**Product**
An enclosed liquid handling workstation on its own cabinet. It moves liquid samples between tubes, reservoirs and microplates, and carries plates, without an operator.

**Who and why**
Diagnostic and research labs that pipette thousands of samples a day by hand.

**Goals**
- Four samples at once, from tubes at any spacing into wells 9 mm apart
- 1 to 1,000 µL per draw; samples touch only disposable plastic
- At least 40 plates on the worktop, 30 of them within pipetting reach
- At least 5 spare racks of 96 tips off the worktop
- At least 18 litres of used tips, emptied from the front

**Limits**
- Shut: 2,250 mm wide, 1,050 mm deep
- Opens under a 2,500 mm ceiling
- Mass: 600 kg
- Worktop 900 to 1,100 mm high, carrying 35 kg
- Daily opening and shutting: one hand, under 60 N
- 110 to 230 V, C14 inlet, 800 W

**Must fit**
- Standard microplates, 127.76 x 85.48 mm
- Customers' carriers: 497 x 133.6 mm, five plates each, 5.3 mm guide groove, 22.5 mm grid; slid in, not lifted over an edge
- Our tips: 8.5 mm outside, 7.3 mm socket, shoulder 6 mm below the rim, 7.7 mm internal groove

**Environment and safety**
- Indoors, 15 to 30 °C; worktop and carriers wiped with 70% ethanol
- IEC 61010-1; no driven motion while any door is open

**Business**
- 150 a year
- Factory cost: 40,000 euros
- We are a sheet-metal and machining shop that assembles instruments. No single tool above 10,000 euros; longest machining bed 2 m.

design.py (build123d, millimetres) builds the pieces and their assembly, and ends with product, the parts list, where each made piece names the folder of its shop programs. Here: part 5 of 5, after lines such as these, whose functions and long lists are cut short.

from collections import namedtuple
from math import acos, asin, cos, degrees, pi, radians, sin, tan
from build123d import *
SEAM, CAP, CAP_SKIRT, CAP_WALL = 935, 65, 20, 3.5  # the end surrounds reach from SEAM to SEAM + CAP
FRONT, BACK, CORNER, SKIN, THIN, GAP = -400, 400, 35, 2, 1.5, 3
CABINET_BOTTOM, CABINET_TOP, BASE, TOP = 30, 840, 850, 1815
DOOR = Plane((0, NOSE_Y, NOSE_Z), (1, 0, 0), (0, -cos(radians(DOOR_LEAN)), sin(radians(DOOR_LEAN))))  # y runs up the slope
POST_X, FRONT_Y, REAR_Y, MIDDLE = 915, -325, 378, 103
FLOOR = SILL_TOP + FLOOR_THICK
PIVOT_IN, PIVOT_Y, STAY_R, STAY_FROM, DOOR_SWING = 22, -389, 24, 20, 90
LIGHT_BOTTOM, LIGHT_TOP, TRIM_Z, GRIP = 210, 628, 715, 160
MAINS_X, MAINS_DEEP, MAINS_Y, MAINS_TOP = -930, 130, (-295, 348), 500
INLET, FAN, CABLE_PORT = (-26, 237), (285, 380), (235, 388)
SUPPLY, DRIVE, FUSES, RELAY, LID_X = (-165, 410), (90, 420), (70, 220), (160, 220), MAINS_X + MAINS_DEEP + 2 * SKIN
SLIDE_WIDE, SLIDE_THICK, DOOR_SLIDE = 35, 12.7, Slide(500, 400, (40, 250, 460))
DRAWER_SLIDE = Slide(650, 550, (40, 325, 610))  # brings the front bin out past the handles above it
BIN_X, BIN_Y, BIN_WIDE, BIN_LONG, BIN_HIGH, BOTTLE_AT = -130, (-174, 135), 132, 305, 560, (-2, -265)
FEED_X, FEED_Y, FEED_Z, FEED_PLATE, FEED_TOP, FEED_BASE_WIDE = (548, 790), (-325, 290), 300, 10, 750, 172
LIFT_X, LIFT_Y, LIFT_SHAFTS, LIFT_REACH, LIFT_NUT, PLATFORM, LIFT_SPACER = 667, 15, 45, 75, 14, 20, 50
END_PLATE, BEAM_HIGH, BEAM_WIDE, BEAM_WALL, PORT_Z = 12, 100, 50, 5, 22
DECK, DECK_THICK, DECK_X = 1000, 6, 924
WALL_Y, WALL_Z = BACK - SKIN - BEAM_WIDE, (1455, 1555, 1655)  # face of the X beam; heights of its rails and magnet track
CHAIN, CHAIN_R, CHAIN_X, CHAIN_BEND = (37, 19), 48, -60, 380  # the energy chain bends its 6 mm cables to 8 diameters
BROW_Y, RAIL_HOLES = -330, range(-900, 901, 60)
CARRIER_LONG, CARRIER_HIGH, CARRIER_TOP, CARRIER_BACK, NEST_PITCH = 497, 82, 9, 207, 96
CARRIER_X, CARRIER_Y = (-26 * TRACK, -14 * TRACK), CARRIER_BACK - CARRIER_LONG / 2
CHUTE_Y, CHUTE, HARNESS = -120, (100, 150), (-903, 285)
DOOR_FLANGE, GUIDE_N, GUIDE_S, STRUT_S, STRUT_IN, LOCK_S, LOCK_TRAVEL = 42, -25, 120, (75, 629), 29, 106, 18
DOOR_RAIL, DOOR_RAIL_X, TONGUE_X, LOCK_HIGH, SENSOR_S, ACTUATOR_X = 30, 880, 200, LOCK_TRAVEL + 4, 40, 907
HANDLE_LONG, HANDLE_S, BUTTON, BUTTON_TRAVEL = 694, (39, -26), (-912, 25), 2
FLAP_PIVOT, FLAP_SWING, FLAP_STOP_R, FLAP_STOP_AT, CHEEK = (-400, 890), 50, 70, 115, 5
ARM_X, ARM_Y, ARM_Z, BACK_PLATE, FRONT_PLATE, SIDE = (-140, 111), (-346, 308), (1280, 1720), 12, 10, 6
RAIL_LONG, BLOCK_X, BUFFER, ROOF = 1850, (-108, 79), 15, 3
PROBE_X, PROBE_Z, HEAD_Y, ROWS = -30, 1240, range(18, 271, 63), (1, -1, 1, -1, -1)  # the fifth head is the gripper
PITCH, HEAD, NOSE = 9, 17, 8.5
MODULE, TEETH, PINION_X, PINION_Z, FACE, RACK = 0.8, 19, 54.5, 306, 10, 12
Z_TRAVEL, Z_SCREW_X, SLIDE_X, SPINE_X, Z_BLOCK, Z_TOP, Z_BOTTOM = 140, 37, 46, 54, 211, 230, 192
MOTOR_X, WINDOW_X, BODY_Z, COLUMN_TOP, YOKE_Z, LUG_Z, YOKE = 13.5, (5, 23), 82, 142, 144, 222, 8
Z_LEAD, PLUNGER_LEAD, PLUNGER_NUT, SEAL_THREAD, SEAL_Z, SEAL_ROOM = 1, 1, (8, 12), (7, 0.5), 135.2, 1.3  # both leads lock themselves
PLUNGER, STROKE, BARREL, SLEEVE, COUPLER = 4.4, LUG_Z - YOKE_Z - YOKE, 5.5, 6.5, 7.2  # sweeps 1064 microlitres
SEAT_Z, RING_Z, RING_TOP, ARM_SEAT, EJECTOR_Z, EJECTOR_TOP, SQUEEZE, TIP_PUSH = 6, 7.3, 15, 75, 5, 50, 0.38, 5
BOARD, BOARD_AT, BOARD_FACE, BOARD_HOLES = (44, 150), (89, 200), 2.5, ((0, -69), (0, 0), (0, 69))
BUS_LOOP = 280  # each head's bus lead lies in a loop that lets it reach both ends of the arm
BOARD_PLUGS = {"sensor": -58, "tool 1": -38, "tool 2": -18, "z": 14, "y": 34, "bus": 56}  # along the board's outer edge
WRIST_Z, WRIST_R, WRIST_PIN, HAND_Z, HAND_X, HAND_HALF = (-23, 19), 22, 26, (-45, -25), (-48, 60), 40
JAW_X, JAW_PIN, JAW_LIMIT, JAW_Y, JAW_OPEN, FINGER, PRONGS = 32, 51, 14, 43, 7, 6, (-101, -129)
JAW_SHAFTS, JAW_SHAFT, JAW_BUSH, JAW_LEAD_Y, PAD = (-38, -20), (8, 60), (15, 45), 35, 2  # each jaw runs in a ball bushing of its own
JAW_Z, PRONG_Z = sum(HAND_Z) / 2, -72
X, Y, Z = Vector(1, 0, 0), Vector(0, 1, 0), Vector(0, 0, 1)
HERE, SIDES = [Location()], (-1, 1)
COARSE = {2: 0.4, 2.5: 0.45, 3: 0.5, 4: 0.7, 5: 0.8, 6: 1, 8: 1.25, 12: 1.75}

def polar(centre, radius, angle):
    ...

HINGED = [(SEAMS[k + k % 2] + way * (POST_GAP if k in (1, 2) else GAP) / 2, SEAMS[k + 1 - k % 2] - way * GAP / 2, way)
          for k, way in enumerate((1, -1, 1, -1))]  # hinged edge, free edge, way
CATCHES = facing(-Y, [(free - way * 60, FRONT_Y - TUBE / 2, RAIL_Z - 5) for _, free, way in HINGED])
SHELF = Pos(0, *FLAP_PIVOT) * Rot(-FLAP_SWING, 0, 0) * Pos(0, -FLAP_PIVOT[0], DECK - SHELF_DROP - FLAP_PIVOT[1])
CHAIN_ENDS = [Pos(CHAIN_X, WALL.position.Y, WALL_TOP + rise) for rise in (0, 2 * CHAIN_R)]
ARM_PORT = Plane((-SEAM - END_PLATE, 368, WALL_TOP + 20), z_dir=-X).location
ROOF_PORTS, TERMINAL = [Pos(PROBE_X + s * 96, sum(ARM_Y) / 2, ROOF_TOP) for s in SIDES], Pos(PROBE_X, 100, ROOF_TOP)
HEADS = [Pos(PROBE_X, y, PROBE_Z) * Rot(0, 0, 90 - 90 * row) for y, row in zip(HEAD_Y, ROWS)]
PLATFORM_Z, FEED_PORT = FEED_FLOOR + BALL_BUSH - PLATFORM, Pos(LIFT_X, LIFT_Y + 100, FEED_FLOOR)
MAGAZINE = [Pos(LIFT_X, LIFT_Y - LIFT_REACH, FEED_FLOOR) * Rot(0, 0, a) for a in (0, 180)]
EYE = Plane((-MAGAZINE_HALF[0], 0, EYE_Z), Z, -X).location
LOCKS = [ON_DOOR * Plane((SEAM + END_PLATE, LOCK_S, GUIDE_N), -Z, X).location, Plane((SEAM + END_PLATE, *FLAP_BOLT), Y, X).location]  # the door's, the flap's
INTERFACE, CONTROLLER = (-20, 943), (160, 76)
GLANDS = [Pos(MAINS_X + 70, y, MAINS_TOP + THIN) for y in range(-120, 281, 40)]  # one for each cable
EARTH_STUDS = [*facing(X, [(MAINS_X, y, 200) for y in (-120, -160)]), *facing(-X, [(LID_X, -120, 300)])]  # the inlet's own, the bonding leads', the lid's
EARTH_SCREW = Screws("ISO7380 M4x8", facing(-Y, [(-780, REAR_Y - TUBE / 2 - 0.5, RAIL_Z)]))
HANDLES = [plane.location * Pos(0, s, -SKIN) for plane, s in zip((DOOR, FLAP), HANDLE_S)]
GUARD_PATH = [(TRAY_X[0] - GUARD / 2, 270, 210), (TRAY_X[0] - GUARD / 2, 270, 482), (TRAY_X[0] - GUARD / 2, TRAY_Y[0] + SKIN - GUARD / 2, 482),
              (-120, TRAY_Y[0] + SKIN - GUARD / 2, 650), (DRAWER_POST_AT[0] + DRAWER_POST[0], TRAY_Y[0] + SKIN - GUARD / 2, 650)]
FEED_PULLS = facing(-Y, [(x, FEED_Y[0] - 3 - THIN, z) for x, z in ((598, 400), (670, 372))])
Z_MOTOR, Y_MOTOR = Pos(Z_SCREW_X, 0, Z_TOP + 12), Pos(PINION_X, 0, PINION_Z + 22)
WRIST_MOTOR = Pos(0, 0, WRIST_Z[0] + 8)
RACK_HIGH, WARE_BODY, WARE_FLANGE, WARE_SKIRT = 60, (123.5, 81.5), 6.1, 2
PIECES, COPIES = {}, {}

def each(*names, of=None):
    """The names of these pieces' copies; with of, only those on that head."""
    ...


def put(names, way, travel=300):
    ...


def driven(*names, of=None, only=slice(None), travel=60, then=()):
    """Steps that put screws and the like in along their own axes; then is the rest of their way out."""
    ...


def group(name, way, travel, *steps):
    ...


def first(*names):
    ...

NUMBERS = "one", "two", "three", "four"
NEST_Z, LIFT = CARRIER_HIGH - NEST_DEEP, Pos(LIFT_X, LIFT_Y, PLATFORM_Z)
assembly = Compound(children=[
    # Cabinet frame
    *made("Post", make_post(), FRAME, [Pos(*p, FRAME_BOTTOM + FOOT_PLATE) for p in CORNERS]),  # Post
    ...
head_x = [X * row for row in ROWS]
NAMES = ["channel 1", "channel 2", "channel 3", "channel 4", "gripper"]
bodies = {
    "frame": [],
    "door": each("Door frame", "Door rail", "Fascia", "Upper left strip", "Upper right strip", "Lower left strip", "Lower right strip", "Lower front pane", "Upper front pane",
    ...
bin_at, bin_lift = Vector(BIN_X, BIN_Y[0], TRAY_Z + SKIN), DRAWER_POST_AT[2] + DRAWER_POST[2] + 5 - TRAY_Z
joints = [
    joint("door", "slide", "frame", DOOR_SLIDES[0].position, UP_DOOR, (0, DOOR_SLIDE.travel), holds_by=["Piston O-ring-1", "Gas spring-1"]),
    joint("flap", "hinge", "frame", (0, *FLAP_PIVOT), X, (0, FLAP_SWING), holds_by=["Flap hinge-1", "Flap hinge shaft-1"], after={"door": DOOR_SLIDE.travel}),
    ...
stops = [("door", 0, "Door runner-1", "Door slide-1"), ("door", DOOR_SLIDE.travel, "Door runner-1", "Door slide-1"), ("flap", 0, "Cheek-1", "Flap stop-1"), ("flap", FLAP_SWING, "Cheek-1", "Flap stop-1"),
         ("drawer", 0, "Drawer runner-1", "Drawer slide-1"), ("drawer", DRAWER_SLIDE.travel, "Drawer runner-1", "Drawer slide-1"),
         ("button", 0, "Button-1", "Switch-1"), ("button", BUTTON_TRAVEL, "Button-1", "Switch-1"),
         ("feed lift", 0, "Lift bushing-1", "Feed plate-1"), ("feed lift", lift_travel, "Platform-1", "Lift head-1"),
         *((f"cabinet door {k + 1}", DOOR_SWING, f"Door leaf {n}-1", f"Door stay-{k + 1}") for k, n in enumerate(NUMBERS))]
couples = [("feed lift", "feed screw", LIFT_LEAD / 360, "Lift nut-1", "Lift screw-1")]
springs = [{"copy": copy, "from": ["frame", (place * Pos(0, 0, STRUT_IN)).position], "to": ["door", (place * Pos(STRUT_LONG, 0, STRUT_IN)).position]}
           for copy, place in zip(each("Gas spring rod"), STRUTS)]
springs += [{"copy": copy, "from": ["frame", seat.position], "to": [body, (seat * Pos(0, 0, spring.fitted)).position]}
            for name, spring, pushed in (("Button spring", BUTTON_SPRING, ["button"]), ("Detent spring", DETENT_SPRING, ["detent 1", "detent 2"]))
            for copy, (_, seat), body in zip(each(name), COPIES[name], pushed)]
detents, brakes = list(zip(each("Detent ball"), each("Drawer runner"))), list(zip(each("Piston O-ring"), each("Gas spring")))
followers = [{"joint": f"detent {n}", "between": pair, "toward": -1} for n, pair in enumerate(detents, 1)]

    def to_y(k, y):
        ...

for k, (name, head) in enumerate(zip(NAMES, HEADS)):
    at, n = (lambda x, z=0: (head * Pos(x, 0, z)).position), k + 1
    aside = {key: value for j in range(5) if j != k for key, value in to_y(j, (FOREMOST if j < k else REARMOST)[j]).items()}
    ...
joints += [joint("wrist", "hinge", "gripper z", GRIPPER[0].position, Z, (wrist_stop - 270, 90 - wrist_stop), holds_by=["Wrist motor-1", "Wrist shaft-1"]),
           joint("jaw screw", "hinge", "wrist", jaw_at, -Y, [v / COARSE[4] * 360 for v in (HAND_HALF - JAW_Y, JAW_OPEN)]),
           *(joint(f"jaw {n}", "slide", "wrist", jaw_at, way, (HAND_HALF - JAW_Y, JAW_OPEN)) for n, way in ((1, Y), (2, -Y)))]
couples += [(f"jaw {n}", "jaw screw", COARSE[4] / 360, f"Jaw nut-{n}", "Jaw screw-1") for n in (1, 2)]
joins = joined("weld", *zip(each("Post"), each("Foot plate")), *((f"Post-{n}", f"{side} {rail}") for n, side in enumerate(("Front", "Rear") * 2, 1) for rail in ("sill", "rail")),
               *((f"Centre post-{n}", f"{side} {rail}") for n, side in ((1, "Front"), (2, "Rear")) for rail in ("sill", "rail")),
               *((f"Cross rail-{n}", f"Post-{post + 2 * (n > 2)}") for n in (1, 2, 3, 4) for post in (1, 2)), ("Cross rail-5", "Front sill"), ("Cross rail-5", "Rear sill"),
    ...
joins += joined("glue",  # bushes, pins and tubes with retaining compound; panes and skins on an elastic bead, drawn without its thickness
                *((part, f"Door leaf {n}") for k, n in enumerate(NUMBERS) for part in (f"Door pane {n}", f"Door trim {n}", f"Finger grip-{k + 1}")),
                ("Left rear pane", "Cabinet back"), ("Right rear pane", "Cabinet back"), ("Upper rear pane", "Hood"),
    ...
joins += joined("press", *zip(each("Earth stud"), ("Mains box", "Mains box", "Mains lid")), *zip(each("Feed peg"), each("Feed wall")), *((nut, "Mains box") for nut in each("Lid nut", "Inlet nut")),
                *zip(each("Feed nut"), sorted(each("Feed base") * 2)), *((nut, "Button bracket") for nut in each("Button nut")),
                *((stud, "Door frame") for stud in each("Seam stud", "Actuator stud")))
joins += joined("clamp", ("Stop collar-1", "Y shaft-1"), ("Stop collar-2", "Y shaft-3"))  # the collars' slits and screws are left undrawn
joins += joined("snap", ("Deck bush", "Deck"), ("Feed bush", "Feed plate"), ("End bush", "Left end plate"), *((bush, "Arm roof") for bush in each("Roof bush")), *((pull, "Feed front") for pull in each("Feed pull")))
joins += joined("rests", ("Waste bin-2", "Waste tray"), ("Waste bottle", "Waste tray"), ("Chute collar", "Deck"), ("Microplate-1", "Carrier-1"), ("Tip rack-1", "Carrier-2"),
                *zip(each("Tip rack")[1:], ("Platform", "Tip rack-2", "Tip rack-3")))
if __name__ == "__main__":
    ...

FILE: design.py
    # ---- Order of assembly
    def build_head(k):
        out, side, one = head_x[k], Y * ROWS[k], lambda *names: each(*names, of=k)
        if k < 4:
            tool = [first(*one("Channel body")), *(put(one(name), Z, 120) for name in ("Z nut", "Plunger seal", "Seal bush")), put(one("Barrel"), -Z, 120),
                    {"put": one("Squeeze motor", "Squeeze screw"), "path": [Z * 20, Y * 30]},
                    put(one("Squeeze arm"), -Z, 120), *group(f"sleeve {k}", -Z, 120, first(*one("Squeeze ring")), *(put(one(name), Z, 120) for name in ("Squeeze sleeve", "Ejector", "Ejector spring"))),
                    *(put(one(name), -Z, 120) for name in ("Grip ring", "Coupler", "Tip seal")),
                    put(one("Plunger"), Z, 220), {"group": f"yoke {k}", "steps": [first(*one("Yoke")), put(one("Plunger nut"), Z, 30)]}, {"put": [f"@yoke {k}"], "path": [Z * 8, Y * 30]},
                    *(put(one(name), Z, 100) for name in ("Sensor seal", "Pressure sensor")),
                    put(one("Plunger motor", "Plunger screw"), Z, 100)]
        else:
            tool = [first("Wrist-1"), put(each("Wrist motor", "Wrist shaft"), Z), put("Gripper bracket", Z), *driven("Wrist screw"), put(one("Z nut"), Z),
                    *group("hand", -Z, 60, first("Hand-1"), put("Wrist pin", Z), put(each("Jaw motor", "Jaw screw"), Y),
                           *driven("Jaw bushing"), *(step for n, way in ((1, Y), (2, -Y)) for step in group(
                               f"jaw {n}", way, 100, first(f"Finger-{n}"), put(bodies[f"jaw {n}"][1:], -way))), *driven("Limit screw")),
                    *driven("Hand screw")]
        return group(NAMES[k], -Y, 700, first(*one("Carriage")), put(one("Ball bushing"), Y, 100), put(one("Y motor", "Y motor shaft"), Z, 60),
                     {"group": f"pinion {k}", "steps": [first(*one("Pinion")), *driven("Pinion screw", of=k)]}, {"put": [f"@pinion {k}"], "path": [Z * -18, Y * 30]},
                     put(one("Z rail", "Z block"), -out, 60), put(one("Z rail screw")[:-1], -out, 60), put(one("Z rail screw")[-1:], -out, 60) | {"aside": {one("Z block")[0]: Z * -60}},
                     put(one("Axis board"), -side, 40),
                     *driven("Board screw", of=k), *group(f"{NAMES[k]} tool", -out, 150, *tool), *driven("Z block screw", of=k), {"put": one("Z motor", "Z screw"), "from": Z, "travel": 260})

    def build_end(name, s, surround, pane, studs, *more):
        return group(name, X * s, 150, first(surround), put(pane, -X * s), put(studs, -X * s), *(put(part, X * s) for part in more))

    def earthed(only, travel):
        return [*driven("Earth stud", only=only, travel=-60), *driven("Earth washer", only=only, travel=travel), *driven("Earth nut", only=only, travel=travel)]

    heads_forward = {copy: Y * -100 * pi * MODULE for body, members in bodies.items() if body.split()[0] in ("channel", "gripper", "wrist", "jaw") for copy in members}
    under_blocks = [copy for copy, (_, place) in zip(each("Rail screw"), COPIES["Rail screw"]) if any(abs(place.position.X - x) < 35 for x in BLOCK_X)]
    on_shelf, under_flap = lambda *v: (SHELF * Pos(*v)).position - SHELF.position, Y * -300
    order = [
        first("Front sill-1"), put(["Post-1", "Post-3"], -Y), put("Cross rail", Y), put(["Post-2", "Post-4"], Y), put("Rear sill", Y), put("Centre post", Z, 800),
        put(each("Front rail", "Rear rail"), Z), put("Bearer", Z), put("Foot plate", -Z), put("Pivot lug", -Y), *driven("Earth washer", only=slice(3, 4), then=[Z * 100]), *driven("Earth screw", then=[Z * 100]),
        *build_end("lower left end", -1, "Lower surround-1", "Lower left pane", each("Lower stud")[:4], "Inlet bezel", "Cable port"),
        *build_end("lower right end", 1, "Lower surround-2", "Lower right pane", each("Lower stud")[4:]), *driven("Lower stud screw", travel=150, then=[Z * 900]),
        put(each("Left floor", "Right floor"), -Y, 850), *driven("Floor screw"),
        put("Plinth", -Y), put(each("Left plinth corner", "Right plinth corner"), -Y), *driven("Plinth screw"), put("Foot nut", -Z), put("Foot", -Z), put("Door magnet", -Y), put("Pivot washer", Z, 30),
        *(step for k, n in enumerate(NUMBERS) for step in (
            *group(f"cabinet door {k + 1}", -Y, 200, first(f"Door leaf {n}-1"), put(f"Door pane {n}", Y), put([f"Finger grip-{k + 1}"], Z), put(f"Door trim {n}", -Y)),
            *(step for pin in ("Lower pivot", "Upper pivot", "Door stay", "Upper stay") for step in driven(pin, only=slice(k, k + 1), travel=48, then=[X * HINGED[k][2] * 120, Y * 200, Z * 900])))),
        {"group": "mains", "steps": [first("Mains box-1"), *driven("Lid nut", "Inlet nut", travel=20, then=[X * 200]), *earthed(slice(2), 200), put("Inlet", -X), *driven("Inlet screw"),
                                     put("Mains roof", Z), put("Gland", Z), put("Gland nut", -Z, 40), put(each("Power supply", "Servo drive", "Fuse block", "Safety relay", "Fan"), X), *driven("Unit screw")]},
        {"put": ["@mains"], "path": [X * 250, Z * 800]}, *driven("Mains screw", travel=20, then=[X * 200, Z * 800]),
        {"group": "lid", "steps": [first("Mains lid-1"), *earthed(slice(2, 3), 60)]}, {"put": ["@lid"], "path": [X * 100, Z * 800]},
        *(step for n, way in ((0, Y), (2, -Y)) for step in driven("Lid screw", only=slice(n, n + 2), travel=8.2, then=[X * 140, way * 100, Z * 800])), {"put": each("Cradle"), "path": [Y * 35, Z * 800]}, *driven("Cradle screw", travel=800),
        *group("drawer", Y, 800, first("Waste tray-1"), put("Drawer post", Z), put("Drawer brace", Z, 600), put("Bin guard", -Y), put("Bottle strap", Z, 600),
               *(put(each("Drawer slide", "Drawer runner", "Detent ball", "Detent spring")[k::2], X * s) for k, s in enumerate(SIDES)),
               *driven("Drawer runner screw", travel=20, then=[Z * 200]), put(each("Waste bin", "Waste bottle"), Z, 600)), *driven("Drawer slide screw", then=[Z * 800]),
        *(step for k, way in enumerate((X, -X)) for step in (
            {"group": f"base {k}", "steps": [first(f"Feed base-{k + 1}"), *driven("Feed nut", only=slice(2 * k, 2 * k + 2), travel=20, then=[way * 200])]},
            {"put": [f"@base {k}"], "path": [Y * 40, Z * 800]}, *driven("Feed foot screw", only=slice(2 * k, 2 * k + 2), travel=20, then=[way * 60, Z * 800]))),

        {"group": "feed", "steps": [
            first("Feed plate-1"), put("Feed bush", Z), put(each("Lift motor", "Lift screw"), -Z, 800), *driven("Lift motor screw"), put("Lift shaft", Z), *driven("Lift shaft screw", "Lift float screw", only=slice(1)),
            put("Magazine guide", Z, 800), *driven("Magazine screw", travel=20, then=[Y * -200]), put("Stack sensor", -X), *driven("Stack sensor screw"),
            *group("platform", Z, 800, first("Platform-1"), put("Lift bushing", -Z), put("Lift nut", Z)),
            put(["Feed wall-1"], -X), put(["Feed wall-2"], X), *driven("Feed wall screw"), put("Feed magnet", -Y), put("Feed peg", Y), *group("feed front", -Y, 200, first("Feed front-1"), put("Feed pull", -Y))]},
        {"put": ["@feed"], "path": [Y * 50, Z * 700]}, *driven("Feed plate screw", travel=800), *(put([rack], Z, 800) for rack in each("Tip rack")[1:]), put("Riser", Z), *driven("Riser screw", travel=80, then=[Y * 700]),
        *group("cabinet back", Y, 200, first("Cabinet back-1"), put(each("Left rear pane", "Right rear pane"), -Y)), *driven("Back screw"),
        put("Base beam", Z), *driven("Base screw", travel=150), *group("left end", -X, 300, first("Left end plate-1"), put("Controller", -X), *driven("Controller screw")),
        put("Right end plate", X), put("Deck skirt", Z), *driven("Skirt screw"), put("Track guide", Z), put("Deck", Z, 900), *driven("Guide screw"),
        put("Lift spacer", Z), *group("lift head", Z, 300, first("Lift head-1"), put("Lift bush", Z)), *driven("Lift shaft screw", "Lift float screw", only=slice(1, 2)), *driven("Lift head screw", travel=100),
        put("Deck bush", Z), put("Carrier stop", Z), *driven("Stop screw"), *group("chute", Z, 300, first("Tip chute-1"), put("Chute collar", Z)),
        put("Upright", Y), put("X beam", Y), put("Beam", Z), *driven("Beam screw", "Upright screw"), put("End bush", -X), put("Status light", -Z, 50),
        # The rails are set parallel on the milled face before the arm is hung
        put(each("X rail", "X block"), -Y, 900), put([copy for copy in each("Rail screw") if copy not in under_blocks], -Y, 60),
        put(under_blocks, -Y, 60) | {"aside": {copy: X * -60 for copy in each("X block")}}, put("Magnet track", -Y, 900), *driven("Track screw", "Buffer"),
        *group("arm", -Y, 900, first("Back plate-1"), put("Y shaft", -Y), *driven("Shaft screw", "Float screw", only=slice(2, 4)), put(["Stop collar-2"], -Y, 700),
               *(step for k in (4, 3, 2, 1, 0) for step in build_head(k)), put(["Stop collar-1"], -Y), put("Front plate", -Y), *driven("Shaft screw", "Float screw", only=slice(2)),
               *({"put": [rack], "path": [X * -s * 25, Z * 300]} for s, rack in zip(SIDES, each("Rack"))), *driven("Rack screw"), put("Coil", Y), *driven("Coil screw", travel=20),
               put("Arm side", -X), *driven("Side screw"), put("Arm cover", X), *driven("Cover screw"), put("Cover spacer", -Z), *driven("Face screw"), put("Badge", -Y),
               *group("roof", Z, 100, first("Arm roof-1"), put(each("Roof bush", "Arm terminal"), Z), *driven("Terminal screw")), *driven("Roof screw")),
        put("Block screw", -Y, 60) | {"aside": heads_forward}, put(["Chain end-1"], Z), *driven("Chain screw", only=slice(2), travel=200),
        put("Tow bracket", Z), *driven("Tow screw", travel=200), put(["Chain end-2"], Z), *driven("Chain screw", only=slice(2, 4)),
        *(step for k in (0, 1) for step in group(f"carrier {k}", -Y, 600, first(f"Carrier-{k + 1}"), put(each("Carrier magnet", of=k), Y))),
        put(each("Microplate") + ["Tip rack-1"], Z, 100), put("Tip", Z, 100),
        *group("flap", -Y, 300, first("Apron-1"), put("Cheek", Y), put("Flap rail", Y), put("Flap tongue", Y), put(["Handle-2"], -Y), *driven("Flap handle screw"),
               *group("loading tray", Y, 300, first("Loading tray-1"), put("Tray guide", on_shelf(0, 0, -1)), put("Track scale", on_shelf(0, -1, 0))),
               *driven("Tray screw", travel=20, then=[on_shelf(0, 40, -50), on_shelf(0, 300, 0)])),
        *(put([f"Flap hinge-{n}", f"Flap hinge shaft-{n}"], X * s) for n, s in enumerate(SIDES, 1)), *driven("Hinge screw"), *driven("Flap stop", travel=25, then=[Y * 30 - Z * 98, under_flap]),
        *group("button", DOOR.z_dir, 100, first("Button bracket-1"), *driven("Button nut"), put(each("Switch", "Button", "Button spring"), DOOR.z_dir), put("Switch nut", -DOOR.z_dir)), *driven("Button screw"),
        put("Door sensor", -X), *driven("Door sensor screw"),
        *group("door", DOOR.z_dir, 200, first("Door frame-1"), *driven("Seam stud", "Actuator stud", travel=-60), put(each("Door rail", "Lower front pane", "Upper front pane", "Door actuator"), -DOOR.z_dir),
               put("Seam rail", -DOOR.z_dir), *driven("Seam nut", "Actuator nut"),
               put(each("Fascia", "Upper left strip", "Upper right strip", "Lower left strip", "Lower right strip") + ["Handle-1"], DOOR.z_dir), *driven("Door handle screw"),
               *(put([f"Door slide-{n}", f"Door runner-{n}"], X * s) for n, s in enumerate(SIDES, 1)), *driven("Door runner screw"),
               *(put([f"Gas spring-{n}", f"Gas spring rod-{n}", f"Piston O-ring-{n}"], -DOOR.z_dir) for n in (1, 2)), *driven("Strut head screw")),
        *driven("Door slide screw", "Strut foot screw"), put(each("Lock", "Lock bolt"), X), *driven("Lock screw"),
        *build_end("upper left end", -1, "Left surround-1", "Upper left pane", each("Upper stud")[:4], "Data bezel"),
        *build_end("upper right end", 1, "Right surround-1", "Upper right pane", each("Upper stud")[4:]),
        *(step for k, way in enumerate(([Z * 200], [Y * 200], [Y * 200, Z * 200], [Z * -60, under_flap])) for step in driven("Upper stud screw", only=slice(k, None, 4), travel=140, then=way)),
        *group("hood", Y, 900, first("Hood-1"), put("Upper rear pane", -Y)), *driven("Hood screw"),
    ]

    def channels(motion, mm, pitch):
        return {f"{name} {motion}": mm / pitch * 360 for name in NAMES[:4]}

    def gathered(last):
        return {key: value for k in range(4) for key, value in to_y(k, last + (k - 3) * PITCH).items()}

    def ejectors(mm):
        return {f"{name} ejector": mm for name in NAMES[:4]}

    def jaws(mm):
        return {"jaw screw": mm / COARSE[4] * 360}

    # The pads take a plate by its body, just above the flange; a dose of 300 microlitres fills a tip
    dive, grasp = (PROBE_Z + low - (DECK + NEST_Z + high) for low, high in ((0, RACK_HIGH), (PRONG_Z, WARE_FLANGE + 0.2)))
    dose = 300 / (pi * PLUNGER**2 / 4)
    show = [{"light": True, "move": {"button": BUTTON_TRAVEL, "lock": LOCK_TRAVEL, "flap lock": LOCK_TRAVEL}, "seconds": 0.2},
            {"move": {"button": 0, "arm": CARRIER_X[1] + PITCH / 2 - PROBE_X, **gathered(CARRIER_Y + 1.5 * PITCH)}, "seconds": 0.7},
            {"move": channels("z screw", dive, Z_LEAD) | ejectors(TIP_PUSH), "seconds": 0.8},
            {"move": channels("squeeze screw", SQUEEZE, COARSE[4]) | ejectors(TIP_PUSH + SQUEEZE), "seconds": 0.1},
            {"move": channels("z screw", dive - 60, Z_LEAD) | channels("plunger screw", dose, PLUNGER_LEAD) | {"tips": 60}, "seconds": 0.5},
            {"move": channels("z screw", dive, Z_LEAD) | channels("plunger screw", 0, PLUNGER_LEAD) | {"tips": 0}, "seconds": 0.5},
            {"move": channels("squeeze screw", 0, COARSE[4]) | ejectors(TIP_PUSH), "seconds": 0.1},
            {"move": channels("z screw", 0, Z_LEAD) | ejectors(0), "seconds": 0.8},
            {"move": {"arm": CARRIER_X[0] + sum(PRONGS) / 2 - PROBE_X, **gathered(CARRIER_Y - 125), **to_y(4, CARRIER_Y), **jaws(2)}, "seconds": 0.7},
            {"move": {"gripper z screw": grasp / Z_LEAD * 360}, "seconds": 0.7}, {"move": jaws(WARE_BODY[1] / 2 + PAD - JAW_Y), "seconds": 0.1},
            {"move": {"gripper z screw": (grasp - 60) / Z_LEAD * 360, "plate": 60, "lock": 0, "flap lock": 0}, "seconds": 0.5},
            {"move": {"door": DOOR_SLIDE.travel, "cabinet door 1": DOOR_SWING, "cabinet door 2": DOOR_SWING}, "seconds": 0.8},
            {"move": {"flap": FLAP_SWING, "drawer": DRAWER_SLIDE.travel}, "seconds": 0.6}]

    # ---- Wiring; the ring lugs, and the ties that hold fixed runs to the frame, are left undrawn
    def cable(d, *through, colour="black"):
        return {"d": d, "finish": f"{colour} rubber", "through": list(through)}

    def fixed(*points):
        return [["frame", p] for p in points]

    def in_box(at, deep):
        return MAINS_X + SKIN + deep, *at

    def gland(k):
        return [GLANDS[k].position + Z * z for z in (-25, 0, 40)]

    def carried(*points):
        return [["arm", p] for p in points]

    def through_deck(dx, dy):
        return [(-860 + dx, 270 + dy, 700), (-895 + dx, HARNESS[1] + dy, 745), (-887 + dx, HARNESS[1] + dy, 800), *((HARNESS[0] + dx, HARNESS[1] + dy, z) for z in (900, DECK - 20, DECK + 15))]

    def to_computer(dy):
        return [*through_deck(-6, dy), (-935, 240, 1045 + dy), (-965, 170, 1020 + dy), computer + Z * dy]

    def in_chain(dy):
        """From the anchor along the trough, round the bend and back to the arm."""
        (x, y, low), (_, _, high) = (end.position + Y * dy + Z * CHAIN[1] / 2 for end in CHAIN_ENDS)
        bend = [polar((CHAIN_BEND, low + CHAIN_R), CHAIN_R, a) for a in range(-90, 91, 45)]
        return [*fixed((x + 22, y, low), (CHAIN_BEND - 40, y, low), *((a, y, z) for a, z in bend), (CHAIN_BEND - 40, y, high)), *carried((x + 60, y, high), (x + 22, y, high))]

    inlet, computer = in_box(INLET, 38), Vector(-SEAM - END_PLATE - 20, INTERFACE[0] + CONTROLLER[0] / 2, INTERFACE[1])
    supply, fuses, relay, drive = in_box(SUPPLY, 63), in_box(FUSES, 35), in_box(RELAY, 100), in_box(DRIVE, 35)
    off_relay = in_box(RELAY, 112)
    earth, bond, lid = ((stud * Pos(0, 0, 6)).position for stud in EARTH_STUDS)
    contacts = [[(catch.position.X, y, z) for y, z in ((-295, 755), (-360, 755), (-360, catch.position.Z - 6))] for catch in CATCHES]
    door_lock, flap_lock = ([(lock * Pos(x, 0, 9)).position for x in (35, 60)] for lock in LOCKS)
    door_sensor, outside = [DOOR.from_local_coords((SEAM - 6, SENSOR_S, n)) for n in (GUIDE_N - 11, -75)], SEAM + END_PLATE + 9
    to_feed = [(-755, 330, 560), (-750, 335, 400), (-745, 335, 220), *((x, 335, FLOOR + 25) for x in (-700, -550, -250, MIDDLE, 400, 580)), (LIFT_X - 15, 335, 220), (LIFT_X, 330, 340), (LIFT_X, 260, 380)]
    cables = [cable(2.5, *fixed(inlet, (-850, -70 + 5 * k, 300), (supply[0], supply[1] + 60 + 10 * k, supply[2] - 40)), colour=colour) for k, colour in enumerate(("brown", "blue"))]
    cables += [cable(d, *fixed(*way), colour="green") for d, *way in (
        (2.5, inlet, (-880, -80, 210), earth), (2.5, bond, (-850, -140, 280), (supply[0], supply[1] + 50, supply[2] - 40)), (2.5, bond, (-860, -200, 160), (-830, -180, 260), lid),
        (5, bond, (-850, -100, 150), (-815, -60, 180), (-830, -110, 400), *gland(0), (-790, 250, 720), *((EARTH_SCREW.places[0] * Pos(0, 0, z)).position for z in (30, 2.2))))]
    # In series, and each drops the relay: the cabinet doors' contacts, the lift door's sensor, and the contacts that both locks' bolts make when thrown
    cables += [cable(4, *fixed(relay, off_relay, (-815, 20, 330), (-835, -70, 430), *gland(1), (-800, -150, 700), (-780, -280, 745), (-700, -295, 755), *contacts[0]))]
    cables += [cable(4, *fixed(*a[::-1], *b)) for a, b in zip(contacts, contacts[1:])]
    cables += [cable(5, *fixed(relay, off_relay, (-815, 40, 340), (-840, -30, 430), *gland(2), (-810, 230, 700), (-780, 285, 830), (-700, 285, 850), (800, 285, 850), (890, 230, 850), (915, 100, 860),
                               (929, -100, 960), (929, -150, 1020), (outside, -300, 1100), *door_lock[::-1])),
               cable(4, *fixed(*door_lock, (outside, -425, 1180), *door_sensor[::-1])), cable(5, *fixed(*door_lock, (outside, -385, 1050), *flap_lock[::-1]))]
    # Motors, logic, controller and fan each have a fuse, and the relay cuts only the motors' supply; the heads' supplies and the data bus loop through the drive's terminals
    # The controller reads the relay's chain and works both locks over one multicore cable
    cables += [cable(6, *fixed(supply, (-845, -140, 400), (-830, 0, 320), fuses)), cable(6, *fixed(fuses, (-815, 110, 220), relay)), cable(6, *fixed(relay, off_relay, (-815, 130, 330), drive)),
               cable(4, *fixed(fuses, (-860, 75, 320), drive)), cable(3, *fixed(fuses, (-860, 150, 320), in_box(FAN, 25))),
               cable(6, *fixed(fuses, (-850, 30, 340), *gland(3), *to_computer(-7))), cable(5, *fixed(drive, *gland(4), *to_computer(0))), cable(5, *fixed(relay, off_relay, (-815, 110, 340), *gland(5), *to_computer(7))),
               cable(5, *fixed(drive, (-865, 130, 440), *gland(9), *to_feed, *(FEED_PORT.position + Z * z for z in (30, 0, -25)), (LIFT_X, LIFT_Y + 21, FEED_Z - 30))),
               cable(4, *fixed(drive, (-865, 150, 440), *gland(10), *(Vector(p) + Y * 6 for p in to_feed), (600, 150, 380), *((MAGAZINE[0] * EYE * Pos(x, 0, 5)).position for x in (-560, -450, -16)))),
               cable(3, *fixed(computer, (-960, 75, 1000), (-960, -200, 1040), (-958, -400, 1165), (-935, -425, 1170), (-914, -460, 1160), DOOR.from_local_coords((*BUTTON, -28)))),
               cable(3, *fixed(computer, (-960, 150, 1050), (-outside, 280, 1200), (-outside, 280, 1650), (-outside, 200, 1730), (-outside, -200, 1728), (-940, -230, 1727), (-930, -250, 1730), (-928, -275, 1745),
                               (-890, BROW_Y + 25, 1750), (-800, BROW_Y + 25, TOP - SKIN - BEAM_WIDE - 4))),
               {**cable(CHAIN[1], *in_chain(0)), "finish": "black plastic"}]
    # Three cables run in the chain: the coil's power, its encoder, and the heads' supplies with the bus
    for k, dy in enumerate((-7, 0, 7)):
        (_, port_y, port_z), (x, y, z) = ARM_PORT.position, CHAIN_ENDS[1].position + Y * dy + Z * CHAIN[1] / 2
        rise = [(-925, 262 + dy, 1050), *((-outside - 7 - dy, *p) for p in ((270, 1120), (353, 1250), (353, 1600), (358, port_z - 15))), *((a, port_y + dy, port_z) for a in (-outside + 5, -SEAM + 10))]
        onward = [(TERMINAL * Pos(0, a, 10)).position for a in (80, 20)] if dy > 0 else [(-30 + dy, 285, 1750), *((PROBE_X + 15 + dy, ARM_Y[1] + BACK_PLATE + 7, h) for h in (1738, 1700, WALL_Z[1] + 30))]
        cables += [cable(6, *fixed(drive, *gland(6 + k), *through_deck(4, dy), *rise, *((a, y, z - 2 * CHAIN_R) for a in (-850, -780, x - 22))), *in_chain(dy),
                         *carried((x - 25, y, z), (x - 50, y - 25, z), (x - 40, 300 - dy, 1760), *onward))]
    # Each head's leads stay within its thickness: up along the board's edge, over the top in a slack arch, and down to the motors
    for k, (name, head) in enumerate(zip(NAMES, HEADS)):
        on = lambda body, *points: [[body, (head * Pos(*p)).position] for p in points]
        carriage, slide, edge = f"{name} y", f"{name} z", BOARD_AT[0] + BOARD[0] / 2
        ends = {"z": (28, on(carriage, (28, 0, 305), (Z_SCREW_X, 0, Z_MOTOR.position.Z + 45))), "y": (PINION_X, on(carriage, (PINION_X, 0, Y_MOTOR.position.Z + 50)))}
        if k < 4:
            ends = {"tool 1": (21, on(slide, (20.5, -6.9, 290), (20.5, -6.9, Z_TOP), (19.4, -6.9, LUG_Z - 3), (19.4, -6.9, 140), (MOTOR_X, -3, BODY_Z + 38))),
                    "tool 2": (MOTOR_X, on(slide, (MOTOR_X, 0, Z_TOP + 45))), "sensor": (0, on(f"{name} plunger", (0, 0, YOKE_Z + 50), (0, 0, YOKE_Z + YOKE + 12)))} | ends
        else:  # the jaw motor's lead comes down on the side that the hand swings through
            ends = {"tool 1": (8, on(slide, (8, -6, 200), (10, -16, 90), (60, -36, 20), (80, -5, -25)) + on("wrist", (66, 25, -45), (JAW_X + 10, JAW_LEAD_Y, -55), (JAW_X, JAW_LEAD_Y, -49), (JAW_X, JAW_LEAD_Y, -41), (JAW_X, 30, -40))),
                    "tool 2": (0, on(slide, (0, 0, 200), (0, 0, WRIST_MOTOR.position.Z + 48)))} | ends
        for lane, (key, (x, tail)) in enumerate(ends.items()):
            y, level = 3.2 * (lane - 2), BOARD_AT[1] + BOARD_PLUGS[key]
            cables += [cable(3, *on(carriage, (edge, -1, level), (edge + 3, y, level + 10), (edge + 3, y, 280), (92, y, 310), (92, y, 400), ((92 + x) / 2, y, 465 - x / 2), (x, y, 400)), *tail)]
        port = ROOF_PORTS[ROWS[k] > 0].position
        loop = [(port.X, (port.Y + HEAD_Y[k] - BUS_LOOP) / 2, port.Z - drop) for drop in (65, 130)]
        cables += [cable(4, *carried((TERMINAL * Pos(ROWS[k] * 30, 0, 10)).position, *(port + Z * z for z in (20, 0, -40)), *loop),
                         *on(carriage, (98, 0, 330), (edge + 6, 0, 280), (edge, -2, BOARD_AT[1] + BOARD_PLUGS["bus"])))]

    # ---- What a user does
    def act(what, name, to, grip, at, by, curve):
        return {"act": what, "joint": name, "from": 0, "to": to, "grip": grip, "at": at, "by": by, "curve": curve, "source": "worked"}

    door_grip, flap_grip = (HANDLES[0] * Pos(0, 0, 17)).position, (HANDLES[1] * Pos(0, -13, 14)).position
    acts = [act("key press", "button", BUTTON_TRAVEL, "Button-1", DOOR.from_local_coords((*BUTTON, 4)), ["Button spring-1"], [[0, 1.5], [BUTTON_TRAVEL, 3.5]]),
            act("sash", "door", DOOR_SLIDE.travel, "Handle-1", door_grip, ["weight", *brakes], [[0, 12], [DOOR_SLIDE.travel, 26]]),
            act("door", "flap", FLAP_SWING, "Handle-2", flap_grip, ["friction of the bought torque hinges"], [[0, 45], [25, 27], [FLAP_SWING, 14]]),
            act("drawer", "plate carrier", CARRIER_LONG, "Carrier-1", (CARRIER_X[0], CARRIER_BACK - CARRIER_LONG + 5, DECK + NEST_Z), [["Carrier-1", "Deck-1"], *each("Carrier magnet", of=0)],
                [[0, 15], [3, 6], [CARRIER_LONG, 6]]),
            act("lift", "plate", 60, "Microplate-2", (CARRIER_X[0], CARRIER_Y, DECK + NEST_Z + 10), ["weight"], [[0, 0.5], [60, 0.45]]),
            *(act("door", f"cabinet door {k + 1}", DOOR_SWING, f"Door trim {n}-1", (free - way * GRIP / 2, FRONT + SKIN, CABINET_TOP - CORNER), [f"Door magnet-{k + 1}"], [[0, 38], [2, 2], [DOOR_SWING, 1]])
              for k, (n, (_, free, way)) in enumerate(zip(NUMBERS, HINGED)) if k != 2),  # door 3 mirrors door 2
            act("drawer", "drawer", DRAWER_SLIDE.travel, "Bin guard-1", (-80, *GUARD_PATH[-1][1:]), [*each("Detent spring"), *detents],
                [[0, 13], [1.2, 15], [2.4, 7], [8.5, 7], [9.8, 0], [11.3, 1], [12, 5], [DRAWER_SLIDE.travel, 5]]),
            act("lift", "bin", bin_lift, "Waste bin-1", bin_at + Y * (1 - BIN_LONG / 2) + Z * (BIN_HIGH - 10), ["weight"], [[0, 9], [bin_lift, 9]]),
            act("door", "feed front", 150, "Feed pull-2", FEED_PULLS[1].position, each("Feed magnet"), [[0, 55], [3, 5], [150, 3]]),
            act("tip on", "channel 1 ejector", TIP_PUSH, "Ejector-1", (HEADS[0] * Pos(NOSE / 2 - 0.3, 0, EJECTOR_Z)).position, ["Ejector spring-1"], [[0, 6.6], [TIP_PUSH, 9.6]])]

    product = {
        "name": "Liquid handling workstation", "yearly": 150, "pieces": PIECES, "bodies": bodies, "joins": joins, "joints": joints, "springs": springs, "followers": followers, "cables": cables,
        "stops": [{"joint": name, "at": at, "between": pair} for name, at, *pair in stops],
        "couples": [{"follows": follows, "drive": drive, "ratio": ratio, "between": pair, **({"left": True} if follows == "jaw 2" else {})} for follows, drive, ratio, *pair in couples],
        "order": order, "show": show, "carries": [{"on": ["Deck-1"], "newtons": 400}],
        "spec": {"size": [2000, 930, 1820], "volts": 230, "watts": 600, "mates": [["Carrier-1", "SBS nest"], ["Platform-1", "SBS nest"], ["Microplate-1", "SBS plate"], ["Microplate-1", "wells 96"]],
                 "wetted": ["Tip-1", "Microplate-1"], "meets": ["water", "ethanol"], "range_c": [15, 30], "acts": acts,
                 "flows": [{"of": "air", "bar": 0.2, "in": (HEADS[0] * Pos(0, 0, 1)).position, "out": (HEADS[0] * Pos(0, 0, YOKE_Z - 5)).position, "bore": 1.2}],
                 "work": [{"drive": "channel 1 plunger screw", "by": "motor", "out": "channel 1 plunger", "travel": STROKE, "newtons": 5, "rated": 12},
                          {"drive": "channel 1 z screw", "by": "motor", "out": "channel 1 z", "travel": Z_TRAVEL, "newtons": 15, "rated": 25},
                          {"drive": "jaw screw", "by": "motor", "out": "jaw 1", "travel": JAW_Y - HAND_HALF + JAW_OPEN, "newtons": 20, "rated": 60}]},
    }
